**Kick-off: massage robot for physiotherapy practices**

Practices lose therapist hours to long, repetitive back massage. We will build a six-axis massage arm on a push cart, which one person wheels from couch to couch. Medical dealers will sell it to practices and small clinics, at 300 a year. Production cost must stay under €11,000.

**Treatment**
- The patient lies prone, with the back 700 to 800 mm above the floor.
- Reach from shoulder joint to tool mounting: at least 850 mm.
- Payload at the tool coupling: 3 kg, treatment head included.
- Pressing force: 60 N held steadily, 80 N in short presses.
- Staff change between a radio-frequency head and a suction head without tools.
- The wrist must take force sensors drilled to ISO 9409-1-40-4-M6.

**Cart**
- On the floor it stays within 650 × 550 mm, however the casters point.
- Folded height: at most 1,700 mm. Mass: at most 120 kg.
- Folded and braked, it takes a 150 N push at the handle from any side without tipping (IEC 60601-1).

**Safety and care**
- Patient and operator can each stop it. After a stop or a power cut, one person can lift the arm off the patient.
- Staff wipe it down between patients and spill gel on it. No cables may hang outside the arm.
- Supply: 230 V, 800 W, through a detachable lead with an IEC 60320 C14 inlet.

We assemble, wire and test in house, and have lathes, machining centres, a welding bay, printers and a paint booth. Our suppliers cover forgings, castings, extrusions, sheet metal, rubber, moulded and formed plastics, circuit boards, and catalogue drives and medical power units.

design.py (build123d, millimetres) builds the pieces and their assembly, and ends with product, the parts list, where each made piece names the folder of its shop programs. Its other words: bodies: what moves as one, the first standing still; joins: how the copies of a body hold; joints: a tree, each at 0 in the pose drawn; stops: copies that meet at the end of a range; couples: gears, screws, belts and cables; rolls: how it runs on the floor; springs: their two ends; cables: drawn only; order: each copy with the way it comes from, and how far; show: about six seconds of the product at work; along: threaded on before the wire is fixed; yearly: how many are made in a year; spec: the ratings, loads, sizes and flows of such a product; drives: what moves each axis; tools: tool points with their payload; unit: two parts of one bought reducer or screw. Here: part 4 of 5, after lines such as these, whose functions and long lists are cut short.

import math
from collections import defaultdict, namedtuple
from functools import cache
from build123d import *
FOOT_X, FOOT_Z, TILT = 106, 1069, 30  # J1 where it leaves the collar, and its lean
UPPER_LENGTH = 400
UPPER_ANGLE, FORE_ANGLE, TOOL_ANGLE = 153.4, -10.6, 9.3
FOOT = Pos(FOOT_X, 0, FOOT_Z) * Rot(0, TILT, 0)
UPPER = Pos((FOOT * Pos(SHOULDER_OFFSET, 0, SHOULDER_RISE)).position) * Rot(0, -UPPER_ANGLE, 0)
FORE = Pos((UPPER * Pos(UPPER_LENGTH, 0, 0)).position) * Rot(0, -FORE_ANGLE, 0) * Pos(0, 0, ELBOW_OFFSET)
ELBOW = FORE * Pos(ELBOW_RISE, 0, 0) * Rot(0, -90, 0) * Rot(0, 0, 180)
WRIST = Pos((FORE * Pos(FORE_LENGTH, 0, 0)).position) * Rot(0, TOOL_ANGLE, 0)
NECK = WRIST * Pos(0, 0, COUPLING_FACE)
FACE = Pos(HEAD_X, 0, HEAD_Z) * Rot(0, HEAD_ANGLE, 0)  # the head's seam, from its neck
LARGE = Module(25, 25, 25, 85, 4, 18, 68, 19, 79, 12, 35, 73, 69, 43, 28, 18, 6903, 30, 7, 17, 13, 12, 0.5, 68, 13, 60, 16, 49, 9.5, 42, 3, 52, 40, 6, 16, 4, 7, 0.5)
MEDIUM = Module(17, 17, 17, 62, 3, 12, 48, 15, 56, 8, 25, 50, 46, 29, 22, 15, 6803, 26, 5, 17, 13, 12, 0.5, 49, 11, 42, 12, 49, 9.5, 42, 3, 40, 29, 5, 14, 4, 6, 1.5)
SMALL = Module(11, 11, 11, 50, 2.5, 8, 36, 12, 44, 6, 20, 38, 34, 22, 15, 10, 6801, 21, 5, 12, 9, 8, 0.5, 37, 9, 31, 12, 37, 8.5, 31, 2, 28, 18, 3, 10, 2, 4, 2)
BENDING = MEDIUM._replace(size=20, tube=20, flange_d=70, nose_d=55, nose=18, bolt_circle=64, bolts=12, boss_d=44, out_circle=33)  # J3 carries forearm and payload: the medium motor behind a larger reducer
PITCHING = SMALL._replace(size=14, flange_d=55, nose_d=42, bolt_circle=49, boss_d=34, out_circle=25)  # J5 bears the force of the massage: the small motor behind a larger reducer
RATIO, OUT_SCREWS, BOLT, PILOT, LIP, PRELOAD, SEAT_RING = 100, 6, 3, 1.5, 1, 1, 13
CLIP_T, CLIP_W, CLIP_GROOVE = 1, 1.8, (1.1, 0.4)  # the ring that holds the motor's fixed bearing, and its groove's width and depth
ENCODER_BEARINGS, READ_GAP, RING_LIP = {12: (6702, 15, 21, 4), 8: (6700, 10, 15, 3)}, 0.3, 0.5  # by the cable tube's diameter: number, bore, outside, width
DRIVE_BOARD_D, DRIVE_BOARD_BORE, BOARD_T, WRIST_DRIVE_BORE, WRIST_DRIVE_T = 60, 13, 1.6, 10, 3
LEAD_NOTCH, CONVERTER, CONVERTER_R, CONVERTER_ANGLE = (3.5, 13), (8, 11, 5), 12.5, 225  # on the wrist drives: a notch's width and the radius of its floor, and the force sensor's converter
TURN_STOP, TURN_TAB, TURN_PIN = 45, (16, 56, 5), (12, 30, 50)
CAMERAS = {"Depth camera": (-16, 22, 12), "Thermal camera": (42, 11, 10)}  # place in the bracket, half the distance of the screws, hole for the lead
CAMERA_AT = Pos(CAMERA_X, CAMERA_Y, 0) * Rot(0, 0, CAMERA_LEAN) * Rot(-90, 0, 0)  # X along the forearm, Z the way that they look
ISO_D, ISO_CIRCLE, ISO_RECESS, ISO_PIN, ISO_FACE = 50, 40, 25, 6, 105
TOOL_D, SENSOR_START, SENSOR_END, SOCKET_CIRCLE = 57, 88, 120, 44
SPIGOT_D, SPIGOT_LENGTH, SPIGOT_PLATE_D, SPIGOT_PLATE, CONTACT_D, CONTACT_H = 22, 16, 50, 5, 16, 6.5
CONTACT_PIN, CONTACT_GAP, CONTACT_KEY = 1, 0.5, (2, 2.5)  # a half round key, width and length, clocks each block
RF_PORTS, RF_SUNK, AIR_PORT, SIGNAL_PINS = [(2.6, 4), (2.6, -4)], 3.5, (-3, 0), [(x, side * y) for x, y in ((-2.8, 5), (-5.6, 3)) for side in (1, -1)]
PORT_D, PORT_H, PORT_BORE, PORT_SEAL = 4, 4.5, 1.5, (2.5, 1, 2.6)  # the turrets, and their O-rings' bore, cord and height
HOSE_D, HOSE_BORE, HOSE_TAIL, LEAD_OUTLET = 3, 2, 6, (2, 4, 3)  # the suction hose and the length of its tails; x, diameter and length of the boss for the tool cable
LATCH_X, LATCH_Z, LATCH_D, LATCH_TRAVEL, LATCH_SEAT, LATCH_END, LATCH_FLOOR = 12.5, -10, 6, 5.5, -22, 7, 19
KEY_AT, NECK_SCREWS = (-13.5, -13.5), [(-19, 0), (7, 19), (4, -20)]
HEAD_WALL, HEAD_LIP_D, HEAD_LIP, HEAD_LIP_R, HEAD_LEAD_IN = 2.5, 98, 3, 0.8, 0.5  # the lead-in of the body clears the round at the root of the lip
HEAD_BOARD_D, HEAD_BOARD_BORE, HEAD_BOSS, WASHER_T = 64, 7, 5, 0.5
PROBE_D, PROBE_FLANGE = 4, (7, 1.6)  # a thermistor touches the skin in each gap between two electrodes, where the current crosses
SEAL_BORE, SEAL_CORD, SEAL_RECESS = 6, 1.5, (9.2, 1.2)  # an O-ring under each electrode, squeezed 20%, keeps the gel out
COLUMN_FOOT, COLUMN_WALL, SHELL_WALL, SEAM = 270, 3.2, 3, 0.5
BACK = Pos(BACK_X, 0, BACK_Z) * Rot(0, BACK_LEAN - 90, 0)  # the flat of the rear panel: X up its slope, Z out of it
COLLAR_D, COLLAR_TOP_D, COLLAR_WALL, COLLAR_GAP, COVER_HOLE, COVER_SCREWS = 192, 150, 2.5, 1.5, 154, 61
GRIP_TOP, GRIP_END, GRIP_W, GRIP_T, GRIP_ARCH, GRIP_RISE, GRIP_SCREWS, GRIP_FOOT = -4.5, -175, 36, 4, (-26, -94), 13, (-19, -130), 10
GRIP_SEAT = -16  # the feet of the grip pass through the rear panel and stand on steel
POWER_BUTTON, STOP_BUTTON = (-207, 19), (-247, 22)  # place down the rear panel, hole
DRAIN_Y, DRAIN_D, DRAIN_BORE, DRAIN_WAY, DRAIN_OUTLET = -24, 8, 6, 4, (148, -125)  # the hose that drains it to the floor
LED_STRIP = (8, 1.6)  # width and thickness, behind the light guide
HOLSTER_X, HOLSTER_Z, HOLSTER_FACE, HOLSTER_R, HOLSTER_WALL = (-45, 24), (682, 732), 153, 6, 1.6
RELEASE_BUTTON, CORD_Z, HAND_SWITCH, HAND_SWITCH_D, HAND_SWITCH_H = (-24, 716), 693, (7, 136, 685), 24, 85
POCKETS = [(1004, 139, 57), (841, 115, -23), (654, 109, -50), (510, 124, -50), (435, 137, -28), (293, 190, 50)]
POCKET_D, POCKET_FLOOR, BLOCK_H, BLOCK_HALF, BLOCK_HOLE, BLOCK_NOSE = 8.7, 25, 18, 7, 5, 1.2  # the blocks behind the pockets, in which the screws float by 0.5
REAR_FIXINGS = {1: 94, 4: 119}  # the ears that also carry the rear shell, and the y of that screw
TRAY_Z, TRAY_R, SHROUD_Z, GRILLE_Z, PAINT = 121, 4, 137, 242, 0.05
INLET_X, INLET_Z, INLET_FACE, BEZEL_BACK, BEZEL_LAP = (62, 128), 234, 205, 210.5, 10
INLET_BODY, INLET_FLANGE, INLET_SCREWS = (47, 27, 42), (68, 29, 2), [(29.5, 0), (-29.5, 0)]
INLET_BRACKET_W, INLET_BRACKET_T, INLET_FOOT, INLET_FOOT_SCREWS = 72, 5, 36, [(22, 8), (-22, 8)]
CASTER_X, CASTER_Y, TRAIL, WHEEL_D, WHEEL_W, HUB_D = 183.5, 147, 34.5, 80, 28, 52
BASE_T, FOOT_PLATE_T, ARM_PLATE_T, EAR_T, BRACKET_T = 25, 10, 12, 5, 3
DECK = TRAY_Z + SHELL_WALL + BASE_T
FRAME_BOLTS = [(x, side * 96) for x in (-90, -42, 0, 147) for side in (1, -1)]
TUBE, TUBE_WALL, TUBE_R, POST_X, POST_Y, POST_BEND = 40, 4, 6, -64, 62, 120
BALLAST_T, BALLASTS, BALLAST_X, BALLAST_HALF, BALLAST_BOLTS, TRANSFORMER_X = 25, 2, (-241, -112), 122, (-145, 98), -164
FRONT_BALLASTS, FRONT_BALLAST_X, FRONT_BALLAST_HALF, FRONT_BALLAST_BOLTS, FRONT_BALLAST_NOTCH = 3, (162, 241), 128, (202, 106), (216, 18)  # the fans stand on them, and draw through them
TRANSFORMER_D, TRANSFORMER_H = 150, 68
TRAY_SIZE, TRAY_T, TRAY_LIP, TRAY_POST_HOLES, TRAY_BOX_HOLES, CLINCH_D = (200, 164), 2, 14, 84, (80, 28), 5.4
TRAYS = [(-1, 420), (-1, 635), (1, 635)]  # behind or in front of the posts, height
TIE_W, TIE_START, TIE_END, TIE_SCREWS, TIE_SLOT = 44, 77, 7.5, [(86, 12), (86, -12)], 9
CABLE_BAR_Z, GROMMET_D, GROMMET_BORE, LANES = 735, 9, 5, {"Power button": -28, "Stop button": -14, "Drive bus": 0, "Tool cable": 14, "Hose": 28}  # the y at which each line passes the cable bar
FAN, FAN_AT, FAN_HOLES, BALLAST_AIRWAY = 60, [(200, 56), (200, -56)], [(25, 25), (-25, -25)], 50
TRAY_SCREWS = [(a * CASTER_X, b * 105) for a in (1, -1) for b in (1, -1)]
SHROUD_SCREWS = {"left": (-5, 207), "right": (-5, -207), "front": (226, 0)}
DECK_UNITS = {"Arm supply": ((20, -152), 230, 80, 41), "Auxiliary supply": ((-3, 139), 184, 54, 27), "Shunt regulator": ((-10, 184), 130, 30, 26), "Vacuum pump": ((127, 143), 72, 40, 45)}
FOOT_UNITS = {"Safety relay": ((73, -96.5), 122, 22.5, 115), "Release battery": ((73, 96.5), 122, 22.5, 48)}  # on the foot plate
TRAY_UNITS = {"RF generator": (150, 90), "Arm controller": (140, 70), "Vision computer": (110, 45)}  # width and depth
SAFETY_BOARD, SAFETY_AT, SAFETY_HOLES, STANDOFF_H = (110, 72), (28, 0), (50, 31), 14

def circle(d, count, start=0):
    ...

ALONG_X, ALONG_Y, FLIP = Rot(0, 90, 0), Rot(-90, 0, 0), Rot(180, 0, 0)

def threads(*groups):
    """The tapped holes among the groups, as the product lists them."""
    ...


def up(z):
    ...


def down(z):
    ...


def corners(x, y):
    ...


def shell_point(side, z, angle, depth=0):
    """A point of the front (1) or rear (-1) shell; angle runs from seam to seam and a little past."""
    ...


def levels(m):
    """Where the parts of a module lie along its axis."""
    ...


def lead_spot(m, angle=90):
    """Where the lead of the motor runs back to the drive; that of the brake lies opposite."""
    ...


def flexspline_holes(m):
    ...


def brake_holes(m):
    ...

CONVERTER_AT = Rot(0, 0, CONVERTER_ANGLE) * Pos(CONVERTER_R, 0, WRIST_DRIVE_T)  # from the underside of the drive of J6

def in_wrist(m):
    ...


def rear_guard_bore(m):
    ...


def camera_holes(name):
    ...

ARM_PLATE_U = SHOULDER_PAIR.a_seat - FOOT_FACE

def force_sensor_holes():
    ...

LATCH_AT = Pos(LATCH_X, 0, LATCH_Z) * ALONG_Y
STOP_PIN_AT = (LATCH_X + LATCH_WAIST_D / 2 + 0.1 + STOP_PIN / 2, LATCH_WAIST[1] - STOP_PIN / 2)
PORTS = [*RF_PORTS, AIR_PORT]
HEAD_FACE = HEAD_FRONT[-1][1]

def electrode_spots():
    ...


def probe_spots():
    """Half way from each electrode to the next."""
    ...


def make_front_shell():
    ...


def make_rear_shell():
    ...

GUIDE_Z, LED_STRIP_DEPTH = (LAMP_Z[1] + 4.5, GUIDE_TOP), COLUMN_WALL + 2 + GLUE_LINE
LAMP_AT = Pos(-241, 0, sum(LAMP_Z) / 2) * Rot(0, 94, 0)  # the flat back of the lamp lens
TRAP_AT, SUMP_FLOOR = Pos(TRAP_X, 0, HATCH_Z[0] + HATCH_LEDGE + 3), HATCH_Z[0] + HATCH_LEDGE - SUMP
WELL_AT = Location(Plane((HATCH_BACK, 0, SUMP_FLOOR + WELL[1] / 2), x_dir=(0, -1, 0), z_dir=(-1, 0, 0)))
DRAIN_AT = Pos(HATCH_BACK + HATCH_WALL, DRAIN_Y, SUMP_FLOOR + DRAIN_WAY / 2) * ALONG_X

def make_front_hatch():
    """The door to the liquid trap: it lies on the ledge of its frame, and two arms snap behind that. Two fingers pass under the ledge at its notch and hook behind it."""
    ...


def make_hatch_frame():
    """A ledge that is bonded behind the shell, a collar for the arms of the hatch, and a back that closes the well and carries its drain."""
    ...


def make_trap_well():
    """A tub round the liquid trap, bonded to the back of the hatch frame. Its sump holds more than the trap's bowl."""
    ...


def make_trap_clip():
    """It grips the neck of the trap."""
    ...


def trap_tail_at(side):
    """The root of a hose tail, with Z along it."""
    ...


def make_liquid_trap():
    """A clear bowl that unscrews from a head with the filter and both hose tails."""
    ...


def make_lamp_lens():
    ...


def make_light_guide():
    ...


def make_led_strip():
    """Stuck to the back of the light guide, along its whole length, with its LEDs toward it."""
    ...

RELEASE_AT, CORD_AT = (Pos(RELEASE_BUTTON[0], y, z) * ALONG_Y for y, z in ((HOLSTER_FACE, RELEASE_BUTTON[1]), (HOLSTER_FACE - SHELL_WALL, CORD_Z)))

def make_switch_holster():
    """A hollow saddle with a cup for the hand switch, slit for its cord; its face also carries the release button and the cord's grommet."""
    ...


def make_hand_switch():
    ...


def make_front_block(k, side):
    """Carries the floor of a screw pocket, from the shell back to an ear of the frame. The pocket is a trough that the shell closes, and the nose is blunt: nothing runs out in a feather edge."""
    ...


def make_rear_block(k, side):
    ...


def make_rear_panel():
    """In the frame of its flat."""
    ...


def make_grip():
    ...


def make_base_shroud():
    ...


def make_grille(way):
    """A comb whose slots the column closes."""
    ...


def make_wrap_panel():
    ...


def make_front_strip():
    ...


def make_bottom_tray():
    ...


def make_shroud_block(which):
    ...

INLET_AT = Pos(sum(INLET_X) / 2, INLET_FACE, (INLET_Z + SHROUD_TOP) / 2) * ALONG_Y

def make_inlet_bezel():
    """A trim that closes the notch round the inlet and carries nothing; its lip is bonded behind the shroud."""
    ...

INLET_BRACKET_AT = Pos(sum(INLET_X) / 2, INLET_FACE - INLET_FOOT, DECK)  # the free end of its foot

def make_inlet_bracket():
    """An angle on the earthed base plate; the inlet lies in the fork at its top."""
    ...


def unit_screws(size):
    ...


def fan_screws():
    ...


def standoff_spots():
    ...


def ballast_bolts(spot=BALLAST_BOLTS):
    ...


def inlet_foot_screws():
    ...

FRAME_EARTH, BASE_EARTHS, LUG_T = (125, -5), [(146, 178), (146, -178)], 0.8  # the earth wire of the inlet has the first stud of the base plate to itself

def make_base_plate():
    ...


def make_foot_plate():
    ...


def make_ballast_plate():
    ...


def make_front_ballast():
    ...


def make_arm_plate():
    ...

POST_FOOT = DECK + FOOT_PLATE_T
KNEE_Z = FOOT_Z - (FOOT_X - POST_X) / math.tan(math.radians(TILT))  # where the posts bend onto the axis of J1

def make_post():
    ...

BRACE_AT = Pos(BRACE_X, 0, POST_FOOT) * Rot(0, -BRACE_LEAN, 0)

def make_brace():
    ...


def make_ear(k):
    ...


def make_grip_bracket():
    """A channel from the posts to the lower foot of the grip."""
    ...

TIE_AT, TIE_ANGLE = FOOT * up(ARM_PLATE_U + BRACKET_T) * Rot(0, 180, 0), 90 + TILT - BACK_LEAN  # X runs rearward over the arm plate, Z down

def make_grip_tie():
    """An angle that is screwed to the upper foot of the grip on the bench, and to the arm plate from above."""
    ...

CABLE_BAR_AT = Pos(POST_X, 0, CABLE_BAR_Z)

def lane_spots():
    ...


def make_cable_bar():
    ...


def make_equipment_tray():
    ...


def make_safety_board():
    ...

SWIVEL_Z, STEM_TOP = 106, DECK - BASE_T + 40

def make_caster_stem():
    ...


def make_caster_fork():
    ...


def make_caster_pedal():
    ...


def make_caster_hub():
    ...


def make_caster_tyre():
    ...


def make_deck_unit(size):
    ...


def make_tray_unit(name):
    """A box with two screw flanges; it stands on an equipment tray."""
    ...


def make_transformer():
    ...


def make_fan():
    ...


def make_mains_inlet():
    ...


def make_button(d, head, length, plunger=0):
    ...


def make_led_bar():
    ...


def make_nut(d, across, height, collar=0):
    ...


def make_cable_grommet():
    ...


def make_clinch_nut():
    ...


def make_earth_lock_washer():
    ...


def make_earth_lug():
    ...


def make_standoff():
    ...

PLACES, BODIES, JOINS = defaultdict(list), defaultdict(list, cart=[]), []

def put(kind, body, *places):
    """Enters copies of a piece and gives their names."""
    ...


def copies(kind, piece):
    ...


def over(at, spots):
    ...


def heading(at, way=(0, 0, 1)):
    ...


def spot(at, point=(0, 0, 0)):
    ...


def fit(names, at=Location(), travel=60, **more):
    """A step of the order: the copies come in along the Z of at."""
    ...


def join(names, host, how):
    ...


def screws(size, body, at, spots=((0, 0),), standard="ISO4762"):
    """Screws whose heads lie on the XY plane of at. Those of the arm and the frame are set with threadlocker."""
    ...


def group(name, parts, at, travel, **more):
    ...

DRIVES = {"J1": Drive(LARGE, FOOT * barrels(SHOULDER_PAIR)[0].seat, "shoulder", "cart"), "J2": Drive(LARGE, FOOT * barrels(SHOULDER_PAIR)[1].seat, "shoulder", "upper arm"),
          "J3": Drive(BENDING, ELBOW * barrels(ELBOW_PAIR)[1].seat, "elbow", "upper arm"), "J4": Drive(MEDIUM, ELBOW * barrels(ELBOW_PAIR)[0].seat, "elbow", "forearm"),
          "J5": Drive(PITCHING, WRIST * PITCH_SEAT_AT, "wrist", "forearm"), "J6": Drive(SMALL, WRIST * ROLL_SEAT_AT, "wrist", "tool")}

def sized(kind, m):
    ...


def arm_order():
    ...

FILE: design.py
def tool_order(flange):
    socket, spigot, body, face = put("Coupling socket", "tool", NECK), put("Head spigot", "head", NECK), put("Head body", "head", NECK), NECK * FACE
    latch, spring = put("Latch pin", "latch", NECK * LATCH_AT), put("Latch spring", "tool", NECK * LATCH_AT * up(LATCH_END))
    pins = NECK * up(-SPIGOT_LENGTH - CONTACT_GAP)
    coupling = [fit(socket), fit(join(put("Contact pins", "tool", pins), socket, "press"), NECK * FLIP), {"put": put("Port seal", "tool", *over(pins * up(PORT_SEAL[2]), PORTS)), "in_place": "opened"},
                fit(spring, NECK * LATCH_AT * FLIP), fit(latch, NECK * LATCH_AT * FLIP),
                fit(join(put("Dowel 2x14", "tool", NECK * Pos(*STOP_PIN_AT, -14.5)), socket, "press"), NECK), fit(join(put("Dowel 4x10", "tool", NECK * Pos(*KEY_AT, -6)), socket, "press"), NECK)]
    shell = put("Head shell", "head", face)
    board = face * down(HEAD_FACE - HEAD_BOSS)
    front = [fit(shell), fit(join(put("Skin probe", "head", *over(face, probe_spots())), shell, "glue"), face * FLIP), fit(put("Electrode seal", "head", *over(face * up(HEAD_FACE - SEAL_RECESS[1] / 2), electrode_spots())), face),
             fit(put("Electrode", "head", *over(face * up(HEAD_FACE), electrode_spots())), face), fit(put("Head board", "head", board), board),
             fit(put("Electrode washer", "head", *over(board * up(BOARD_T), electrode_spots())), board), screws("M4x14", "head", board * up(BOARD_T + WASHER_T), electrode_spots())]
    head = [fit(body), fit(spigot, NECK * FLIP), screws("2.9x9.5", "head", NECK * down(2.7), [(x, -y) for x, y in NECK_SCREWS], "TAPPING"),
            fit(join(put("Contact pads", "head", NECK * down(-SPIGOT_LENGTH)), spigot, "press"), NECK * FLIP), *group("face", front, face, 40)]
    join(shell, body, "glue")
    pressed = {name: heading(NECK * LATCH_AT, (0, 0, LATCH_TRAVEL)) for name in latch}
    return [fit(join(put("Dowel 6x12", "tool", WRIST * Pos(ISO_CIRCLE / 2, 0, ISO_FACE - 7)), flange, "press"), WRIST), fit(put("Force sensor", "tool", WRIST), WRIST),
            screws("M6x16", "tool", WRIST * up(SENSOR_END - 6.5), circle(ISO_CIRCLE, 4, 45)), *group("coupling", coupling, NECK, 30),
            screws("M4x20", "tool", NECK * up(-9), circle(SOCKET_CIRCLE, 4)), *group("head", head, NECK, 40, aside=pressed)]


# ---------------------------------------------------------------- cart
CASTERS = {f"{end} {hand}": Pos(x * CASTER_X, y * CASTER_Y, 0) * Rot(0, 0, 180 * (x > 0)) for end, x in (("front", 1), ("rear", -1)) for hand, y in (("left", 1), ("right", -1))}
AXLE = Pos(TRAIL, 0, WHEEL_D / 2) * ALONG_Y
FRONT, REAR, BELOW = ALONG_X, ALONG_X * FLIP, FLIP
TRANSFORMER_AT, SAFETY_PLACE = Pos(TRANSFORMER_X, 0, DECK + BALLASTS * BALLAST_T), Pos(*SAFETY_AT, DECK + STANDOFF_H)
FAN_FOOT = DECK + FRONT_BALLASTS * BALLAST_T


def facing(side, x, z):
    """A frame that looks to the front (1) or the rear (-1), with its Y up."""
    return Location(Plane((x, 0, z), x_dir=(0, side, 0), z_dir=(side, 0, 0)))


def tray_frame(k):
    side, z = TRAYS[k]
    return facing(side, POST_X + side * TUBE / 2, z)


def frame_order():
    """The welded frame. The ears are held in a jig, and drilled and tapped after welding."""
    foot = put("Foot plate", "cart", up(DECK))
    posts = put("Post", "cart", *(Pos(POST_X, side * POST_Y, POST_FOOT) for side in (1, -1)))
    braces = put("Brace", "cart", *(Pos(0, side * POST_Y, 0) * BRACE_AT for side in (1, -1)))
    top, bar = put("Arm plate", "cart", FOOT * up(ARM_PLATE_U - ARM_PLATE_T)), put("Cable bar", "cart", CABLE_BAR_AT)
    order = [fit(foot), fit(join(posts, foot, "weld")), fit(join(braces, foot, "weld"), Rot(0, 45, 0)), fit(bar, FRONT), fit(top, FOOT)]
    bracket = put("Grip bracket", "cart", BACK * up(GRIP_SEAT) * Rot(0, 180, 0))
    order.append(fit(bracket, BACK, 160))
    for post, brace, side in zip(posts, braces, (1, -1)):
        join([brace, *top, *bar, *bracket], [post], "weld")
        ears = [join(put(f"Ear {k + 1}", "cart", facing(side, x - EAR_T * (side > 0), z)), [post if z > 500 else brace], "weld")[0] for k, (z, _, x) in enumerate(POCKETS)]
        order.append(fit(ears, Rot(-90 * side, 0, 0)))
    return order


def chassis_order():
    order = [fit(put("Base plate", "cart", up(DECK - BASE_T))), fit(put("Bottom tray", "cart", Location()), BELOW), screws("M4x12", "cart", down(TRAY_Z - PAINT), TRAY_SCREWS, "ISO7380")]
    for name, at in CASTERS.items():
        fork, hub = put("Caster fork", f"{name} swivel", at), put("Caster hub", f"{name} wheel", at * AXLE)
        order += [fit(put("Caster stem", "cart", at) + fork + put("Caster pedal", f"{name} swivel", at) + hub + put("Caster tyre", f"{name} wheel", at * AXLE), BELOW), fit(put("Nut M12", "cart", at * up(DECK)))]
    order += [fit(put("Standoff", "cart", *over(up(DECK), standoff_spots()))), fit(put("Safety board", "cart", SAFETY_PLACE)), screws("M3x6", "cart", up(DECK + STANDOFF_H + BOARD_T), standoff_spots())]
    order += [*group("frame", frame_order(), Location(), 60), screws("M10x25", "cart", up(POST_FOOT), FRAME_BOLTS),
              fit(join(put("Cable grommet", "cart", *over(CABLE_BAR_AT, lane_spots())), ["Cable bar-1"], "snap"), travel=12)]
    for stud in (*over(up(DECK), BASE_EARTHS), Pos(*FRAME_EARTH, POST_FOOT)):
        order += [fit(put("Earth lock washer", "cart", stud)), fit(put("Earth lug", "cart", stud * up(LUG_T))), screws("M4x10", "cart", stud * up(2 * LUG_T))]
    order += [fit(put("Ballast plate", "cart", up(DECK + k * BALLAST_T))) for k in range(BALLASTS)]
    order += [screws("M10x65", "cart", up(DECK + BALLASTS * BALLAST_T), ballast_bolts()), fit(put("Transformer", "cart", TRANSFORMER_AT)), screws("M8x80", "cart", TRANSFORMER_AT * up(TRANSFORMER_H))]
    for name, size in FOOT_UNITS.items():
        order += [fit(put(name, "cart", Pos(*size[0], POST_FOOT)), Rot(-math.copysign(90, size[0][1]), 0, 0), 160), screws("M4x10", "cart", up(POST_FOOT + 2), unit_screws(size))]
    for name, size in DECK_UNITS.items():
        order += [fit(put(name, "cart", Pos(*size[0], DECK))), screws("M4x10", "cart", up(DECK + 2), unit_screws(size))]
    order += [fit(put("Front ballast", "cart", up(DECK + k * BALLAST_T))) for k in range(FRONT_BALLASTS)]
    order += [screws("M10x90", "cart", up(FAN_FOOT), ballast_bolts(FRONT_BALLAST_BOLTS)), fit(put("Fan", "cart", *over(up(FAN_FOOT), FAN_AT))), screws("M4x35", "cart", up(FAN_FOOT + 25), fan_screws())]
    order += [fit(put("Inlet bracket", "cart", INLET_BRACKET_AT)), screws("M5x12", "cart", up(DECK + INLET_BRACKET_T), inlet_foot_screws()),
              fit(put("Mains inlet", "cart", INLET_AT), INLET_AT), screws("M3x8", "cart", INLET_AT * up(INLET_FLANGE[2]), INLET_SCREWS)]
    for k, name in enumerate(TRAY_UNITS):
        at = tray_frame(k)
        tray = put("Equipment tray", "cart", at)
        nuts = join(put("Clinch nut", "cart", *over(at * FLIP, corners(*TRAY_BOX_HOLES[::-1]))), tray, "press")
        order += [*group(f"tray {k + 1}", [fit(tray), fit(nuts, at * FLIP)], at, 60), screws("M4x8", "cart", at * up(TRAY_T), corners(POST_Y, TRAY_POST_HOLES)), fit(put(name, "cart", at * up(TRAY_T)), at),
                  screws("M4x8", "cart", at * up(TRAY_T + 2), corners(*TRAY_BOX_HOLES[::-1]))]
    return order


HANDS = {1: "left", -1: "right"}
GRILLES = {"Rear grille": -1, "Front grille": 1}
FRONT_BLOCKS = {f"Front block {k + 1} {hand}": (k, side) for k in range(len(POCKETS)) for side, hand in HANDS.items()}
REAR_BLOCKS = {f"Rear block {k + 1} {hand}": (k, side) for k in REAR_FIXINGS for side, hand in HANDS.items()}


def cover_order():
    """For service the collar is unclipped and the top cover lifted on the arm's foot: the front shell then comes off with the arm in place."""
    def bonded(kind, host, at, travel=40):
        return fit(join(put(kind, "cart", Location()), host, "glue"), at, travel)

    def inward(side):
        return Rot(90 * side, 0, 0)

    shroud, rear, front = (put(kind, "cart", Location()) for kind in ("Base shroud", "Rear shell", "Front shell"))
    base = [fit(shroud), bonded("Shroud block left", shroud, inward(1)), bonded("Shroud block right", shroud, inward(-1)), bonded("Shroud block front", shroud, REAR),
            bonded("Wrap panel", shroud, Location(), 150), bonded("Front strip", shroud, FRONT, 120), *(bonded(kind, shroud, Location()) for kind in GRILLES), bonded("Inlet bezel", shroud, inward(1))]
    order = [*group("base", base, Location(), 1000), screws("M4x16", "cart", up(DECK + 6.2), SHROUD_SCREWS.values())]
    back = [fit(rear), bonded("Lamp lens", rear, FRONT), bonded("Light guide", rear, FRONT), fit(join(put("LED bar", "cart", LAMP_AT), ["Lamp lens-1"], "glue"), FRONT),
            bonded("LED strip", ["Light guide-1"], FRONT)]
    fixings = []
    for kind, (k, side) in REAR_BLOCKS.items():
        at = Pos(POCKETS[k][2], side * REAR_FIXINGS[k], POCKETS[k][0]) * FRONT
        # The inserts are melted in, not pressed
        back += [bonded(kind, rear, inward(side)), fit(join(put("Insert M4x6", "cart", at * up(-EAR_T)), [kind + "-1"], "press"), FRONT, 20)]
        fixings.append(screws("M4x10", "cart", at))
    order += group("rear", back, REAR, 320) + fixings
    upper, lower = (BACK * Pos(x, 0) * down(GRIP_SEAT - BRACKET_T) for x in GRIP_SCREWS)
    panel = [fit(put("Rear panel", "cart", BACK)), fit(put("Grip", "cart", BACK), BACK), fit(put("Grip tie", "cart", TIE_AT), BACK * FLIP), screws("M5x12", "cart", upper)]
    for kind, (x, d) in (("Power button", POWER_BUTTON), ("Stop button", STOP_BUTTON)):
        panel += [fit(put(kind, "cart", BACK * Pos(x, 0)), BACK), fit(put(f"Button nut M{d}", "cart", BACK * Pos(x, 0) * down(-SHELL_WALL)), BACK * FLIP)]
    order += [*group("panel", panel, FOOT * REAR, 100), screws("M5x12", "cart", lower), screws("M5x12", "cart", FOOT * up(ARM_PLATE_U + BRACKET_T), [(-x, y) for x, y in TIE_SCREWS])]
    holster = join(put("Switch holster", "cart", Location()), front, "glue")
    rescue = [fit(holster), fit(put("Release button", "cart", RELEASE_AT), RELEASE_AT), fit(put(f"Button nut M{POWER_BUTTON[1]}", "cart", RELEASE_AT * down(-SHELL_WALL)), RELEASE_AT * FLIP),
              fit(join(put("Cable grommet", "cart", CORD_AT), holster, "snap"), CORD_AT, 12)]
    well = put("Trap well", "cart", WELL_AT)
    drained = [fit(join(well, ["Hatch frame-1"], "glue"), REAR), fit(join(put("Trap clip", "cart", TRAP_AT), well, "glue"), FRONT, 90)]
    order += group("front", [fit(front), bonded("Hatch frame", front, REAR), *drained, *(bonded(kind, front, inward(side)) for kind, (_, side) in FRONT_BLOCKS.items()), *group("holster", rescue, RELEASE_AT, 40)], FRONT, 360)
    order.append(fit(join(put("Hand switch", "cart", Pos(*HAND_SWITCH)), holster, "rests"), travel=62))
    order += [fit(join(put(kind, "cart", at), [host], "snap"), FRONT, 90) for kind, at, host in (("Liquid trap", TRAP_AT, "Trap clip-1"), ("Front hatch", Location(), "Hatch frame-1"))]
    order += [screws("M4x30", "cart", Pos(x + POCKET_FLOOR, 0, z) * FRONT, [(0, y), (0, -y)]) for z, y, x in POCKETS]
    return order + [fit(put("Top cover", "cart", FOOT), FOOT), screws("M4x14", "cart", FOOT * up(ARM_PLATE_U + 3), corners(COVER_SCREWS, COVER_SCREWS))]


ORDER = chassis_order() + cover_order() + arm_order()


# ================================================================ cables
CORE_D, THIN_CORE_D = 1.3, 0.95  # thin-wall ETFE cores, 150 C: AWG 20 (0.6 mm2) and AWG 24 (0.24 mm2)
BUS_D, WRIST_BUS_D = 5, 3  # four thick and three thin cores, 4.1 across, in a PUR sheath; five thin cores, 2.6 across, loose in a braid
TOOL_CABLE_D, CAMERA_CABLE_D, CORD_D, BEND = 2.5, 2, 4, 3.1  # BEND: radius, in diameters
ARM_LANES = [(BUS_D, 0), (TOOL_CABLE_D, 85), (HOSE_D, 150), (CAMERA_CABLE_D, 215), (CAMERA_CABLE_D, 280)]  # each line in a joint's tube: its diameter, and its angle from the bus
WRIST_LANES = [(WRIST_BUS_D, 180), (TOOL_CABLE_D, 300), (HOSE_D, 60)]
BUS_PLUG_R, BUS_PLUG_MOUTH, BUS_PLUG_ANGLES = 26.3, (10, 3.5), (0, 135)  # the bus plugs lie flat and face the tube: the radius of their pins, the radius and height at which the cores leave them
BUS_PLUG_PEGS = (1.7, 8.43, 3.75)  # of a Molex Nano-Fit 105314 header: hole, distance from the middle of its pins, half their spacing
WRIST_PLUG_R, ENCODER_PLUG_R, ENCODER_LEAD = 15, 23, 30
DUCT_X, CROSSING = POST_X, 527.5  # the cables rise between the posts, and cross to the boxes between the trays
SAFETY_PLUGS = {"48 V in": (-35, -27), "Regulator": (-12, -27), "Drive bus": (6, -27), "24 V in": (-37, 29), "RF generator": (-24, 29), "Controller": (-5, 29), "Computer": (15.5, 29), "Pump": (28, 29),
                "Fan left": (38, 29), "Fan right": (36, -29), "LED bar": (49, 17), "Stop button": (49, 3), "Power button": (49, -14), "Safety relay": (24, -5),
                "Hand switch": (-49, 8), "Release button": (-49, -10), "Release battery": (-36, 7)}
HEAD_PLUGS = {"RF": circle(54, 1, 45)[0], "Signals": (0, 8), "Probe": (0, -8)}


def on(body, at, *points):
    return [(body, (at * Pos(*point)).position) for point in points]


def cable(d, route, finish="black rubber"):
    """A cable along a row of corners, each of which is rounded."""
    def mark(body, point, way):
        return [body, [round(v, 2) for v in point], [round(v, 4) for v in way]]
    ways = [(b[1] - a[1]).normalized() for a, b in zip(route, route[1:])]
    marks = [mark(*route[0], ways[0])]
    for (_, last), (body, corner), (_, following), before, after in zip(route, route[1:], route[2:], ways, ways[1:]):
        half = math.radians(before.get_angle(after)) / 2
        run, bulge = BEND * d * math.tan(half), BEND * d * (1 / math.cos(half) - 1)
        if half < 0.15:
            marks.append(mark(body, corner, (following - last).normalized()))
        else:
            marks += [mark(body, corner - before * run, before), mark(body, corner + (after - before).normalized() * bulge, (before + after).normalized()), mark(body, corner + after * run, after)]
    return {"d": d, "finish": finish, "through": marks + [mark(*route[-1], ways[-1])]}


def tube_plug(joint):
    """The angle of the plug that takes the bus where it comes out of a joint's tube."""
    return BUS_PLUG_ANGLES[joint in ("J2", "J3")]


def wrist_plug(joint, angle):
    m, at, carrier, _ = DRIVES[joint]
    return on(carrier, at * down(levels(m).encoder), (*circle(2 * WRIST_PLUG_R, 1, angle)[0], WRIST_DRIVE_T + 1.2))


def lane_spot(joint, lane):
    """Where a line lies in a joint's tube: just clear of the rear guard."""
    m = DRIVES[joint].module
    d, angle = (WRIST_LANES if in_wrist(m) else ARM_LANES)[lane]
    return circle(rear_guard_bore(m) - d - 0.2, 1, angle if in_wrist(m) else angle - tube_plug(joint))[0]


def bus_cores(joint, into_tube, side):
    """A core of the bus, from a plug of a drive board down into the tube or up over the board."""
    (m, at, carrier, _), (mouth, rise) = DRIVES[joint], BUS_PLUG_MOUTH
    angle, r, end = (tube_plug(joint), math.hypot(*lane_spot(joint, 0)), 0) if into_tube else (sum(BUS_PLUG_ANGLES) - tube_plug(joint), mouth - 4.2, 13.5)
    return on(carrier, at * down(levels(m).encoder) * Rot(0, 0, angle) * Pos(0, side * CORE_D / 2), (mouth, 0, BOARD_T + rise), (r, 0, BOARD_T + rise), (r, 0, end))


def tube(joint, lane, behind, ahead):
    """Corners behind the drive and ahead of the output, in one of the lanes through a joint's tube: bus, tool cable, hose and, as far as the forearm, the two cameras."""
    m, at, carrier, output = DRIVES[joint]
    place, z = lane_spot(joint, lane), levels(m)
    return on(carrier, at, (*place, z.encoder - behind)) + on(output, at, (*place, z.output + ahead))


def upper_run(lane):
    return on("upper arm", UPPER, (70, 129, 4 * lane - 8), (335, 115, 4 * lane - 8))


def fore_run(lane):
    return on("forearm", FORE, *((x, y, 3.2 * lane - 3.2) for x, y in ((240, 24), (300, 46), (392, 81))))


def duct(y, *levels_z, x=DUCT_X):
    return on("cart", Location(), *((x, y, z) for z in levels_z))


def to_forearm(lane):
    """The way from under the arm plate into the forearm."""
    foot = tube("J1", lane, 0, 190)[1:] + tube("J1", lane, 23, 40)[::-1]
    return [*foot, *tube("J2", lane, 18, 19), *upper_run(lane), *tube("J3", lane, 21, 18)[::-1], *on("elbow", ELBOW, (34, 3.2 * lane - 11, 84)), *tube("J4", lane, 14, 45)]


def through_arm(lane, end, length):
    """The way of the tool cable and of the hose, to their outlets of that length on the back of the contact pins."""
    return [*to_forearm(lane), *fore_run(lane), *tube("J5", lane, 15, 14.5)[::-1], *tube("J6", lane, 10, 6), *on("tool", WRIST * up(SENSOR_END - length), (*end, -3), (*end, 0))]


def trap_tail(side, length):
    return on("cart", trap_tail_at(side), (0, 0, HOSE_TAIL), (0, 0, HOSE_TAIL + length))


def sensor_cores():
    """Four loose cores take up the twist of J6: 24 V from the converter, and CAN from the plug of the drive."""
    m, at, carrier, output = DRIVES["J6"]
    board, (x, y), height, cores = at * down(levels(m).encoder), lane_spot("J6", 0), WRIST_DRIVE_T + 3.8, []
    for k, (a, b) in enumerate(circle(1.5 * THIN_CORE_D, 4, 45)):
        start = on(carrier, board * CONVERTER_AT, (-CONVERTER[0] / 2, 2 * k - 1, 3.8)) if k < 2 else on(carrier, board * Rot(0, 0, 120), (WRIST_PLUG_R - 2, 2 * k - 5, WRIST_DRIVE_T + 1.2))
        route = start + on(carrier, board, (x + a, -y - b, height)) + on(output, at, (x + a, y + b, levels(m).output + 6)) + on(output, WRIST, (-4, 2 * k - 3, SENSOR_END - 9))
        cores.append(cable(THIN_CORE_D, route, ("red rubber", "black rubber", "yellow rubber", "green rubber")[k]))
    for side, finish in ((1, "red rubber"), (-1, "black rubber")):
        route = [point for angle, r in ((125, 13), (165, 10.5)) for point in on(carrier, board, (*circle(2 * r + side, 1, angle)[0], WRIST_DRIVE_T + 1.2))]
        cores.append(cable(THIN_CORE_D, route + on(carrier, board * CONVERTER_AT, (side / 2 - 2, -CONVERTER[1] / 2, 1.2)), finish))
    return cores

def arm_cables():
    bus = [(BUS_D, board_plug("Drive bus", 79) + duct(LANES["Drive bus"], 278, KNEE_Z) + tube("J1", 0, 0, 190)[::-1]),
           (BUS_D, tube("J2", 0, 0, 20.5) + upper_run(0) + tube("J3", 0, 0, 19)[::-1]),
           (WRIST_BUS_D, tube("J4", 0, 0, 45) + fore_run(0) + tube("J5", 0, 13, 14.5)[::-1] + wrist_plug("J5", 0)),
           (WRIST_BUS_D, wrist_plug("J5", 120) + on("wrist", WRIST, (-7.5, -8, 13)) + wrist_plug("J6", 120))]
    cables = [cable(d, route, "#d9701e rubber") for d, route in bus] + sensor_cores()
    # The sheath of the bus ends in each rear guard, which holds it still; of its seven cores two are drawn from there to the plug
    for side, finish in ((1, "red rubber"), (-1, "black rubber")):
        cores = [*(bus_cores(joint, True, side) for joint in ("J1", "J2", "J3", "J4")),
                 bus_cores("J1", False, side) + on("shoulder", FOOT, (8, 11 + side * 0.6, 74), (44, 4, 76 + side * 0.6), (80, -6, 75 + side * 0.6)) + bus_cores("J2", False, side)[::-1],
                 bus_cores("J4", False, side) + on("elbow", ELBOW, (10, 11 + side * 0.6, 90), (36, 5, 82 + side * 0.6), (65, 0, 76 + side * 0.6)) + bus_cores("J3", False, side)[::-1]]
        cables += [cable(CORE_D, route, finish) for route in cores]
    cables.append(cable(TOOL_CABLE_D, on("cart", Location(), (-115, 8, 492), (-115, 8, CROSSING)) + duct(LANES["Tool cable"], CROSSING, KNEE_Z) + through_arm(1, (LEAD_OUTLET[0], 0), LEAD_OUTLET[2])))
    hoses = [unit_top("Vacuum pump", 10, 76)[::-1] + on("cart", up(DECK), (140, 28, 99), (15, 5, 200)) + trap_tail(1, 20)[::-1],
             trap_tail(-1, 30) + duct(LANES["Hose"], trap_tail(-1, 0)[0][1].Z, KNEE_Z) + through_arm(2, AIR_PORT, HOSE_TAIL)]
    cables += [cable(HOSE_D, route, "#cfe3ea rubber") for route in hoses]
    cables.append(cable(DRAIN_D, on("cart", DRAIN_AT, (0, 0, 2 * HOSE_TAIL), (0, 0, 32)) + on("cart", Location(), (122, DRAIN_Y, 370)) + on("cart", Pos(*DRAIN_OUTLET), (0, 0, 280), (0, 0, TRAY_Z - 2)), "#cfe3ea rubber"))
    for lane, (x, *_) in enumerate(CAMERAS.values(), 3):
        cables.append(cable(CAMERA_CABLE_D, duct(50 * lane - 175, 707, 800, x=-15) + to_forearm(lane) + on("forearm", FORE * CAMERA_AT, (x, 0, -28), (x, 0, 0)), "grey rubber"))
    board, (rf, signals, probe) = NECK * FACE * down(HEAD_FACE - HEAD_BOSS), HEAD_PLUGS.values()
    cables += [cable(2, on("head", NECK, (0, y, CONTACT_H - SPIGOT_LENGTH), (0, y, 18)) + on("head", board, (0, -y, 42), (*spot_, 24), (*spot_, BOARD_T + 2))) for y, spot_ in ((-1.5, rf), (1.5, signals))]
    for k, (x, y) in enumerate(probe_spots()):
        way, level, pins = Vector(x, y).normalized(), HEAD_WALL + PROBE_FLANGE[1] / 2 - HEAD_BOSS, (probe[0] + 2.5 * k - 3.75, probe[1])
        start, bore = Vector(x, y) - way * PROBE_FLANGE[0] / 2, way * 1.5
        cables.append(cable(1, on("head", board, (start.X, start.Y, level), (bore.X, bore.Y, level), (bore.X, bore.Y, 14), (*pins, 14), (*pins, BOARD_T + 2)), "grey rubber"))
    for m, at, carrier, _ in DRIVES.values():
        z, board = levels(m), levels(m).encoder - WRIST_DRIVE_T * in_wrist(m)
        phases = [at * Pos(*lead_spot(m)[0]) * Pos(x, y) for x, y in circle(0.6 * m.small, 3)]
        cables += [*(cable(m.small / 2, on(carrier, phase, (0, 0, z.stator_bottom), (0, 0, board))) for phase in phases),
                   cable(1.5, on(carrier, at, (*lead_spot(m, 270)[0], z.brake), (*lead_spot(m, 270)[0], board)), "red rubber"),
                   cable(1.5, on(carrier, at, *((*circle(m.board_circle, 1, -ENCODER_LEAD)[0], level) for level in (z.brake - 4.5, board))), "grey rubber")]
    return cables


def board_plug(name, height):
    """From a plug of the safety board straight up to a height over the base plate."""
    return on("cart", SAFETY_PLACE, (*SAFETY_PLUGS[name], BOARD_T + 2), (*SAFETY_PLUGS[name], height - STANDOFF_H))


def unit_top(name, along, height):
    """From a height over the base plate straight down to a unit."""
    (x, y), _, _, top = {**DECK_UNITS, **FOOT_UNITS}[name]
    return on("cart", up(DECK), (x + along, y, height), (x + along, y, top + FOOT_PLATE_T * (name in FOOT_UNITS)))


def cart_cables():
    def at(*points, frame=Location()):
        return on("cart", frame, *points)

    def low_at(*points):
        return at(*points, frame=up(DECK))

    def winding(angle, z):
        return at(*((*circle(d, 1, angle)[0], z) for d in (TRANSFORMER_D, TRANSFORMER_D + 54)), frame=TRANSFORMER_AT)

    def lug(stud, z):
        return at(*((stud[0] + x, stud[1], z + 3 + rise) for x, rise in ((33, 40), (33, 0), (15, 0))))

    def button(name, height, place, length):
        return board_plug(name, height) + duct(LANES[name], 258, CABLE_BAR_Z + 30) + at((place[0], 0, -length - 30), (place[0], 0, -length), frame=BACK)

    def to_holster(name, x, height):
        return board_plug(name, height) + at((x, 93, DECK + height + 10), (x, 93, CORD_Z - 55))

    terminals, (x, y, floor), cord = INLET_FACE - INLET_BODY[2], HAND_SWITCH, RELEASE_BUTTON[0]
    hand = to_holster("Hand switch", -19, 125) + at((cord, 93, CORD_Z), (cord, HOLSTER_FACE + 17, CORD_Z), (cord, 160, floor - 130), (x, 150, floor - 130), (x, y, floor - 40), (x, y, floor - 16))
    release = to_holster("Release button", -12, 110) + at((cord, 86, RELEASE_BUTTON[1]), (cord, HOLSTER_FACE - 30, RELEASE_BUTTON[1]))
    mains = [winding(45, 20) + at((-80, 112, 250), (85, 122, 252), (85, terminals, 252)), winding(-60, 35) + unit_top("Arm supply", -75, 94), winding(62, 45) + unit_top("Auxiliary supply", -65, 89)]
    earths = [at((108, terminals, 245), (108, 140, 245)) + lug(BASE_EARTHS[0], DECK), lug(BASE_EARTHS[1], DECK)[::-1] + low_at((140, -140, 70), (150, -50, 70)) + lug(FRAME_EARTH, POST_FOOT)]
    low = [(6, board_plug("48 V in", 79) + unit_top("Arm supply", -28, 79)), (5, board_plug("24 V in", 64) + unit_top("Auxiliary supply", -5, 64)),
           (4, board_plug("Regulator", 59) + unit_top("Shunt regulator", 25, 79)), (3, board_plug("Pump", 49) + low_at((45, 105, 68)) + unit_top("Vacuum pump", -12, 69)),
           (5, board_plug("RF generator", 89) + at((-76, 30, 302), (-118, 30, 326), (-118, 30, 348))),
           (5, board_plug("Controller", 99) + duct(20, 338, CROSSING) + at((-120, 22, CROSSING), (-120, 22, 563))),
           (4, board_plug("Computer", 164) + at((-15, 25, 520), (-15, 25, 563))),
           (4, at((-15, -36, 563), (-15, -36, CROSSING), (-120, -36, CROSSING), (-120, -36, 563))),
           (3, at((-120, 50, 563), (-120, 50, 492))),
           (3, at((-120, -7, 563), (-120, -7, CROSSING)) + duct(-7, CROSSING, 322) + low_at((150, 0, 112)) + unit_top("Vacuum pump", 20, 92)),
           (4, button("Stop button", 64, STOP_BUTTON, 40)), (3, button("Power button", 54, POWER_BUTTON, 30)),
           (6, board_plug("Safety relay", 90) + low_at((105, -30, 160)) + unit_top("Safety relay", 32, 160)),
           (4, board_plug("Release battery", 74) + unit_top("Release battery", -40, 84)), (CORD_D, hand), (3, release)]
    pairs = [*((board_plug(f"Fan {hand}", 42), (1, 0, 0), low_at((120, side * 30, 88), (FAN_AT[0][0] - FAN / 2, side * 40, 88))) for side, hand in HANDS.items()),
             (board_plug("LED bar", 69), (0, 1, 0), at((-76, 8, 298), (-112, 8, 324)) + at((18, 0, 30), (18, 0, 2.5), frame=LAMP_AT))]
    wires = [cable(1.5, [*((body, p + Vector(pins) * way) for body, p in start), *((body, p + Vector(0, way, 0)) for body, p in rest)], finish)
             for start, pins, rest in pairs for way, finish in ((1, "red rubber"), (-1, "black rubber"))]
    strip = [("cart", shell_point(-1, GUIDE_Z[0] + 12, 0, LED_STRIP_DEPTH + LED_STRIP[1] + rise)) for rise in (10, 0)]
    wires += [cable(1.5, [(body, p + Vector(0, 2 * way, 0)) for body, p in at((-45, 0, 2.5), (-45, 0, 12.5), frame=LAMP_AT) + strip], finish) for way, finish in ((1, "red rubber"), (-1, "black rubber"))]
    return [*(cable(6, route) for route in mains), *(cable(3, route, "#7fae2c rubber") for route in earths), *(cable(d, route, "grey rubber") for d, route in low), *wires]


# ================================================================ what each piece is
WHITE, GREY, DARK, BLACK, ANODISED = "#f2f2f2 paint", "#d9d9d9 plastic", "#58595b plastic", "#262626 plastic", "#8794a3 anodised aluminium"
ALUMINIUM, CAST, STEEL, STAINLESS = "aluminium 6061-T6", "aluminium A356", "mild steel S235", "stainless steel 316"


def made(material, finish, *kinds):
    return {kind: {"folder": kind.lower().replace(" ", "_"), "material": material, "finish": finish} for kind in kinds}


def unit(name, finish, material, grams, *holes, **more):
    return {"bought": name, "finish": finish, "material": material, "grams": grams, **({"threads": threads(*holes)} if holes else {}), **more}


def thread(male, d, pitch, start, end):
    return {"male": male, "d": d, "pitch": pitch, "from": [0, 0, start], "to": [0, 0, end]}


def module_pieces(m, watts, holding, reducer_grams, motor_grams, brake_grams):
    reducer = f"strain wave reducer size {m.size} {RATIO}:1, hollow, with crossed roller bearing and lip seals"
    motor, brake = f"frameless torque motor {m.stator_d} x {m.stator} 48 V {watts} W", f"spring-applied disc brake 48 V {holding} N m"
    encoder = f"dual absolute magnetic encoder {m.encoder_d} mm 19 bit 3.3 V, its output ring on a {ENCODER_BEARINGS[m.tube_d][0]} ball race"
    bearing = {"bought": f"BEARING {m.bearing}-2RZ C3", "finish": "steel", "material": "steel"}  # the wider clearance, because the fixed bearing is tight on both rings
    pieces = {"Stator": unit(motor, "copper", "steel", 0.8 * motor_grams), "Rotor": unit(motor, "blackened steel", "steel", 0.2 * motor_grams),
              "Bearing inner ring": bearing, "Bearing outer ring": bearing,
              "Wave washer": unit(f"bearing preload wave washer {m.bearing_d} mm, free height {2.5 * PRELOAD} mm", "blackened steel", "spring steel", 0.5),
              "Retaining ring": unit(f"lugless retaining ring for a bore, {m.bearing_d} x {CLIP_T}", "blackened steel", "spring steel", 1, flexible=True),
              "Circular spline": unit(reducer, "steel", "steel", 0.62 * reducer_grams), "Flexspline": unit(reducer, "steel", "steel", 0.26 * reducer_grams, *flexspline_holes(m)),
              "Wave generator": unit(reducer, "steel", "steel", 0.12 * reducer_grams),
              "Brake": unit(brake, "blackened steel", "steel", 0.92 * brake_grams, *brake_holes(m)), "Brake disc": unit(brake, "#5a4a3a plastic", "steel", 0.08 * brake_grams),
              "Encoder": unit(encoder, "#1f6b3a plastic", "FR4", m.encoder_d / 4), "Motor encoder ring": unit(encoder, "blackened steel", "steel", m.motor / 4),
              "Output encoder ring": unit(encoder, "blackened steel", "steel", m.motor / 4), "Encoder bearing": unit(encoder, "steel", "steel", m.tube_d / 4)}
    return {**{sized(kind, m): piece for kind, piece in pieces.items()}, **made(ALUMINIUM, "aluminium", sized("Motor can", m), sized("Adapter plate", m)),
            **made("alloy steel 42CrMo4", "steel", sized("Motor shaft", m)), **made("stainless steel 304", "stainless steel", sized("Cable tube", m)),
            **made("acetal (POM)", "black plastic", sized("Cable guard", m))}


TRAP = "liquid trap 20 ml with filter, screw-off bowl, wall clip and tails for 2 mm hose"
CASTER = "twin-lock swivel castor 80 mm with M12 x 40 stem, 80 kg"
PIECES = {
    **made("ABS", WHITE, "Front shell", "Rear shell", "Base shroud", "Bottom tray"), **made("ABS", GREY, "Top cover", "Rear panel"), **made("ABS", "#6b6c6e paint", "Wrap panel", "Front strip"),
    **made("PA12", WHITE, "Front hatch", "Inlet bezel", "Switch holster", "Head body"), **made("PC-ABS", "#f2f2f2 plastic", "Head shell"), **made("ABS", GREY, "Collar half"), **made("ABS", BLACK, *GRILLES, "Trap well"),
    **made("PA12", "#8c8c8c plastic", "Hatch frame", "Camera bracket", *FRONT_BLOCKS, *REAR_BLOCKS, *(f"Shroud block {which}" for which in SHROUD_SCREWS)), **made("PETG", "#8fe3f0 plastic", "Lamp lens", "Light guide"),
    **made("PC-ABS", DARK, "Cap J1", "Cap J2", "Cap J3", "Cap J4", "Cap J5", "Shoulder cover", "Elbow cover", "Wrist cover"), **made("rubber EPDM", "#3c3c3e rubber", "Band J4", "Band J5", "Band J6"),
    **made(STEEL, "zinc steel", "Base plate", "Ballast plate", "Front ballast", "Inlet bracket", "Grip tie", "Stop ring"), **made("galvanised steel DX51D", "zinc steel", "Equipment tray"),
    **made(STEEL, "#4a4d52 paint", "Foot plate", "Post", "Brace", "Arm plate", "Grip bracket", "Cable bar", *(f"Ear {k + 1}" for k in range(len(POCKETS)))),
    **made(CAST, WHITE, "Shoulder housing", "Elbow housing", "Wrist housing", "Upper arm", "Forearm"), **made(ALUMINIUM, "#b9b9b9 anodised aluminium", "Grip"),
    **made(ALUMINIUM, "aluminium", "Foot flange", "Roll hub", "Tool flange"), **made(ALUMINIUM, ANODISED, "Coupling socket", "Head spigot"),
    **made("stainless steel 303", "stainless steel", "Latch pin"), **made("stainless steel 304", "stainless steel", "Latch spring"), **made(STAINLESS, "chrome", "Electrode"),
    **made("FR4", "#1f6b3a plastic", "Drive board", "Safety board", "Head board"), **made("acetal (POM)", "black plastic", "Rear guard arm", "Rear guard wrist"),
    **module_pieces(LARGE, 300, 1.5, 1200, 450, 280), **module_pieces(BENDING, 150, 0.6, 650, 160, 120), **module_pieces(MEDIUM, 150, 0.6, 460, 160, 120),
    **module_pieces(PITCHING, 50, 0.15, 260, 65, 55), **module_pieces(SMALL, 50, 0.15, 150, 65, 55),
    "Wrist drive": unit("ring servo drive 48 V 3 A CAN; logic, gates and brake output run on a second 48 V input (safe torque off)", "#1f6b3a plastic", "FR4", 9),
    "Sensor converter": unit("potted DC converter, 18 to 75 V in, 24 V 3 W out, with leads", BLACK, "PBT-GF30", 1.5),
    "Force sensor": unit("six-axis force and torque sensor 200 N 8 N m, 12 to 48 V, CAN", ANODISED, "aluminium", 180, *force_sensor_holes()),
    "Contact pins": unit(f"spring contact block {CONTACT_D} mm, keyed and potted: 4 signal pins, 2 shrouded RF sockets 500 V 2 A, air nipple with a tail for 2 mm hose", BLACK, "PBT-GF30", 2.5),
    "Contact pads": unit(f"contact pad block {CONTACT_D} mm, keyed and potted: 4 pads, 2 shrouded RF pins 500 V 2 A; it blanks the air port", BLACK, "PBT-GF30", 2.5),
    "Port seal": {"bought": f"ORING {PORT_SEAL[0]}x{PORT_SEAL[1]}", "material": "silicone"},
    "Skin probe": unit(f"NTC thermistor 10 k in a skin contact probe {PROBE_D} mm, probe and lead insulated for 4 kV", "#8c8c8c plastic", "PBT-GF30", 0.8),
    **{f"Sealant J{k}": unit("neutral-cure silicone sealant, dispensed bead", "#58595b rubber", "silicone", 0.5) for k in range(1, 6)},
    "Caster stem": {**unit(CASTER, "zinc steel", "steel", 120), "threads": [thread(True, 12, 1.75, STEM_TOP, DECK - BASE_T)]}, "Caster fork": unit(CASTER, "#cfcfcf plastic", "PA6", 190),
    "Caster pedal": unit(CASTER, "#cfcfcf plastic", "PA6", 20), "Caster hub": unit(CASTER, "#c4c4c4 plastic", "PA6", 60), "Caster tyre": unit(CASTER, "#59595b rubber", "TPU", 90),
    "Transformer": unit("toroidal medical isolating transformer 230 V / 230 V 800 VA with potted centre, thermal fuse and NTC inrush limiter 10 ohm 5 A", "#3a3226 plastic", "steel", 6200),
    "Arm supply": unit("enclosed medical power supply 230 V to 48 V 600 W with remote on input", "aluminium", "aluminium", 1100), "Auxiliary supply": unit("enclosed medical power supply 230 V to 24 V 200 W", "aluminium", "aluminium", 420),
    "Shunt regulator": unit("shunt regulator 52 V with its own braking resistor, 30 W mean and 300 W peak", "aluminium", "aluminium", 160), "Vacuum pump": unit("diaphragm vacuum pump 24 V 8 W with valve and a tail for 2 mm hose", BLACK, "PA6", 230),
    "Liquid trap": unit(TRAP, "clear", "PC", 25), "Trap clip": unit(TRAP, BLACK, "PC", 2),
    "Safety relay": unit("two-channel safety relay 24 V 2.5 W, monitored reset, three force-guided contacts 24 V 6 A or 48 V 2 A, on a rail foot", "#e8c21a plastic", "PA6", 230),
    "Release battery": unit("brake release unit: NiMH 12 V 0.8 Ah with 24 V charger and a fused 48 V 1 A output", BLACK, "PA6", 210),
    "Hand switch": unit("patient hand switch, two NC contacts 60 V 1 A, with 3 m of coiled cord", "#d9d9d9 plastic", "PA6", 60),
    "Release button": {**unit("push button 19 mm, one NO contact 60 V 2 A", "stainless steel", "stainless steel", 22), "threads": [thread(True, POWER_BUTTON[1], 1, 0, -12)]},
    "RF generator": unit("RF therapy generator 1 MHz, 24 V 80 W, with floating output and thermistor input", "aluminium", "aluminium", 1900), "Arm controller": unit("six-axis robot controller 24 V 15 W with CAN and two safety relay outputs", "#30343a paint", "aluminium", 1300),
    "Vision computer": unit("fanless computer 24 V 25 W with USB 3 and wireless link", "#30343a paint", "aluminium", 900), "Fan": unit("fan 60 x 25, 24 V 2 W", BLACK, "PBT-GF30", 60),
    "Mains inlet": unit("IEC 60320 C14 screw-flange inlet 250 V 6 A with switch, two fuses T 5 A and filter", BLACK, "PA6", 95),
    "Power button": {**unit("push button 19 mm, two NO contacts 24 V 2 A", "stainless steel", "stainless steel", 22), "threads": [thread(True, POWER_BUTTON[1], 1, 0, -12)]},
    "Stop button": {**unit("emergency stop button 22 mm, two NC contacts 60 V 1 A", "#b5121b plastic", "PA6", 35), "threads": [thread(True, STOP_BUTTON[1], 1, 0, -12)]},
    **{f"Button nut M{d}": {**unit(f"panel nut M{d}x1", "stainless steel", "brass", 4), "threads": [thread(False, d, 1, 0, 3)]} for _, d in (POWER_BUTTON, STOP_BUTTON)},
    "Depth camera": unit("stereo depth camera 5 V 2 W USB 3", BLACK, "aluminium", 75, *camera_holes("Depth camera")),
    "Thermal camera": unit("thermal camera 256 x 192, 5 V 1 W USB", BLACK, "aluminium", 25, *camera_holes("Thermal camera")),
    "LED bar": unit("LED bar 24 V 2 W cyan", "#8fe3f0 plastic", "FR4", 8), "LED strip": unit("flexible LED strip 24 V 2.5 W cyan, 8 mm, self-adhesive", "#8fe3f0 plastic", "silicone", 5),
    "Nut M12": {"bought": "ISO4032 M12"}, "Insert M4x6": {"bought": "INSERT M4x6"},
    "Electrode seal": {"bought": f"ORING {SEAL_BORE}x{SEAL_CORD}", "material": "silicone"}, "Electrode washer": {"bought": "DIN137 M4"},
    "Cable grommet": unit(f"slit strain relief grommet with tie tail, hole {GROMMET_D}, sheet {BRACKET_T}, cable 2.5 to {GROMMET_BORE}", "black rubber", "rubber EPDM", 0.5), "Clinch nut": {"bought": "CLINCH M4"},
    "Earth lock washer": unit("DIN 6798 serrated lock washer M4", "zinc steel", "spring steel", 0.3), "Earth lug": unit("crimp ring terminal M4, 1.5 mm2", "copper", "copper", 1),
    "Standoff": {**unit(f"hexagon spacer M3 x {STANDOFF_H}, male and female", "brass", "brass", 3), "threads": [thread(True, 3, 0.5, 0, -6), thread(False, 3, 0.5, STANDOFF_H, STANDOFF_H - 7)]},
    **{kind: {"bought": kind.replace("Screw", "ISO4762").replace("Dowel", "ISO2338")} for kind in PLACES if kind.startswith(("Screw", "ISO", "TAPPING", "Dowel"))},
}

# Each axis: the bodies that it joins, its frame, its range from the pose, rated and peak torque in N m, degrees a second
# The torques are the limits of flat 100:1 reducers of these sizes, on average and in repeated peaks; at J3 the motor gives the lower rated torque. The drives limit their current to them
AXES = {"J1": ("cart", "shoulder", FOOT, (-TURN_STOP, TURN_STOP), 75, 110, 90),
        "J2": ("shoulder", "upper arm", UPPER * ALONG_Y, (UPPER_ANGLE + TILT - 90 - 135, UPPER_ANGLE + TILT - 90 + 135), 75, 110, 90),
        "J3": ("upper arm", "elbow", UPPER * Pos(UPPER_LENGTH, 0, 0) * ALONG_Y, (-309, 0.6), 33, 57, 90),
        "J4": ("elbow", "forearm", FORE * ALONG_X, (-175, 175), 27, 37, 120),
        "J5": ("forearm", "wrist", WRIST * ALONG_Y, (90 - TOOL_ANGLE - FORE_ANGLE - 135, 90 - TOOL_ANGLE - FORE_ANGLE + 135), 7.7, 19, 120),
        "J6": ("wrist", "tool", WRIST, (-175, 175), 7, 11, 180)}


def joint(name, on, moves, at, kind="hinge", **more):
    return {"name": name, "type": kind, "on": on, "moves": moves, "at": spot(at), "axis": heading(at), **more}


if __name__ == "__main__":
    assembly = Compound(children=[
        *copies("Base plate", make_base_plate()),  # Base plate
        *copies("Bottom tray", make_bottom_tray()),  # Bottom tray
        *copies("Caster fork", make_caster_fork()),  # Caster fork
        *copies("Caster hub", make_caster_hub()),  # Caster hub
        *copies("Caster stem", make_caster_stem()),  # Caster stem
        *copies("Caster pedal", make_caster_pedal()),  # Caster pedal
        *copies("Caster tyre", make_caster_tyre()),  # Caster tyre
        *copies("Standoff", make_standoff()),  # Standoff
        *copies("Safety board", make_safety_board()),  # Safety board
        *copies("Foot plate", make_foot_plate()),  # Foot plate
        *copies("Post", make_post()),  # Post
        *copies("Brace", make_brace()),  # Brace
        *copies("Arm plate", make_arm_plate()),  # Arm plate
        *copies("Cable bar", make_cable_bar()),  # Cable bar
        *copies("Grip bracket", make_grip_bracket()),  # Grip bracket
        *copies("Ear 1", make_ear(0)),  # Ear 1
        *copies("Ear 2", make_ear(1)),  # Ear 2
        *copies("Ear 3", make_ear(2)),  # Ear 3
        *copies("Ear 4", make_ear(3)),  # Ear 4
        *copies("Ear 5", make_ear(4)),  # Ear 5
        *copies("Ear 6", make_ear(5)),  # Ear 6
        *copies("Cable grommet", make_cable_grommet()),  # Cable grommet
        *copies("Earth lock washer", make_earth_lock_washer()),  # Earth lock washer
        *copies("Earth lug", make_earth_lug()),  # Earth lug
        *copies("Ballast plate", make_ballast_plate()),  # Ballast plate
        *copies("Front ballast", make_front_ballast()),  # Front ballast
        *copies("Transformer", make_transformer()),  # Transformer
        *copies("Arm supply", make_deck_unit(DECK_UNITS["Arm supply"])),  # Arm supply
        *copies("Auxiliary supply", make_deck_unit(DECK_UNITS["Auxiliary supply"])),  # Auxiliary supply
        *copies("Shunt regulator", make_deck_unit(DECK_UNITS["Shunt regulator"])),  # Shunt regulator
        *copies("Vacuum pump", make_deck_unit(DECK_UNITS["Vacuum pump"])),  # Vacuum pump
        *copies("Safety relay", make_deck_unit(FOOT_UNITS["Safety relay"])),  # Safety relay
        *copies("Release battery", make_deck_unit(FOOT_UNITS["Release battery"])),  # Release battery
        *copies("Fan", make_fan()),  # Fan
        *copies("Equipment tray", make_equipment_tray()),  # Equipment tray
        *copies("Clinch nut", make_clinch_nut()),  # Clinch nut
        *copies("RF generator", make_tray_unit("RF generator")),  # RF generator
        *copies("Arm controller", make_tray_unit("Arm controller")),  # Arm controller
        *copies("Vision computer", make_tray_unit("Vision computer")),  # Vision computer
        *copies("Base shroud", make_base_shroud()),  # Base shroud
        *copies("Rear shell", make_rear_shell()),  # Rear shell
        *copies("Front shell", make_front_shell()),  # Front shell
        *copies("Shroud block left", make_shroud_block("left")),  # Shroud block left
        *copies("Shroud block right", make_shroud_block("right")),  # Shroud block right
        *copies("Shroud block front", make_shroud_block("front")),  # Shroud block front
        *copies("Wrap panel", make_wrap_panel()),  # Wrap panel
        *copies("Front strip", make_front_strip()),  # Front strip
        *copies("Rear grille", make_grille(-1)),  # Rear grille
        *copies("Front grille", make_grille(1)),  # Front grille
        *copies("Inlet bezel", make_inlet_bezel()),  # Inlet bezel
        *copies("Inlet bracket", make_inlet_bracket()),  # Inlet bracket
        *copies("Mains inlet", make_mains_inlet()),  # Mains inlet
        *copies("Lamp lens", make_lamp_lens()),  # Lamp lens
        *copies("Light guide", make_light_guide()),  # Light guide
        *copies("LED bar", make_led_bar()),  # LED bar
        *copies("LED strip", make_led_strip()),  # LED strip
        *copies("Rear block 2 left", make_rear_block(1, 1)),  # Rear block 2 left
        *copies("Rear block 2 right", make_rear_block(1, -1)),  # Rear block 2 right
        *copies("Rear block 5 left", make_rear_block(4, 1)),  # Rear block 5 left
        *copies("Rear block 5 right", make_rear_block(4, -1)),  # Rear block 5 right
        *copies("Rear panel", make_rear_panel()),  # Rear panel
        *copies("Grip", make_grip()),  # Grip
        *copies("Grip tie", make_grip_tie()),  # Grip tie
        *copies("Power button", make_button(POWER_BUTTON[1], 2, 30, 14)),  # Power button
        *copies("Button nut M19", make_nut(19, 22, 3)),  # Button nut M19
        *copies("Stop button", make_button(STOP_BUTTON[1], 4.5, 40)),  # Stop button
        *copies("Button nut M22", make_nut(22, 25, 3)),  # Button nut M22
        *copies("Front hatch", make_front_hatch()),  # Front hatch
        *copies("Hatch frame", make_hatch_frame()),  # Hatch frame
        *copies("Trap well", make_trap_well()),  # Trap well
        *copies("Trap clip", make_trap_clip()),  # Trap clip
        *copies("Liquid trap", make_liquid_trap()),  # Liquid trap
        *copies("Switch holster", make_switch_holster()),  # Switch holster
        *copies("Release button", make_button(POWER_BUTTON[1], 2, 30, 14)),  # Release button
        *copies("Hand switch", make_hand_switch()),  # Hand switch
        *copies("Front block 1 left", make_front_block(0, 1)),  # Front block 1 left
        *copies("Front block 1 right", make_front_block(0, -1)),  # Front block 1 right
        *copies("Front block 2 left", make_front_block(1, 1)),  # Front block 2 left
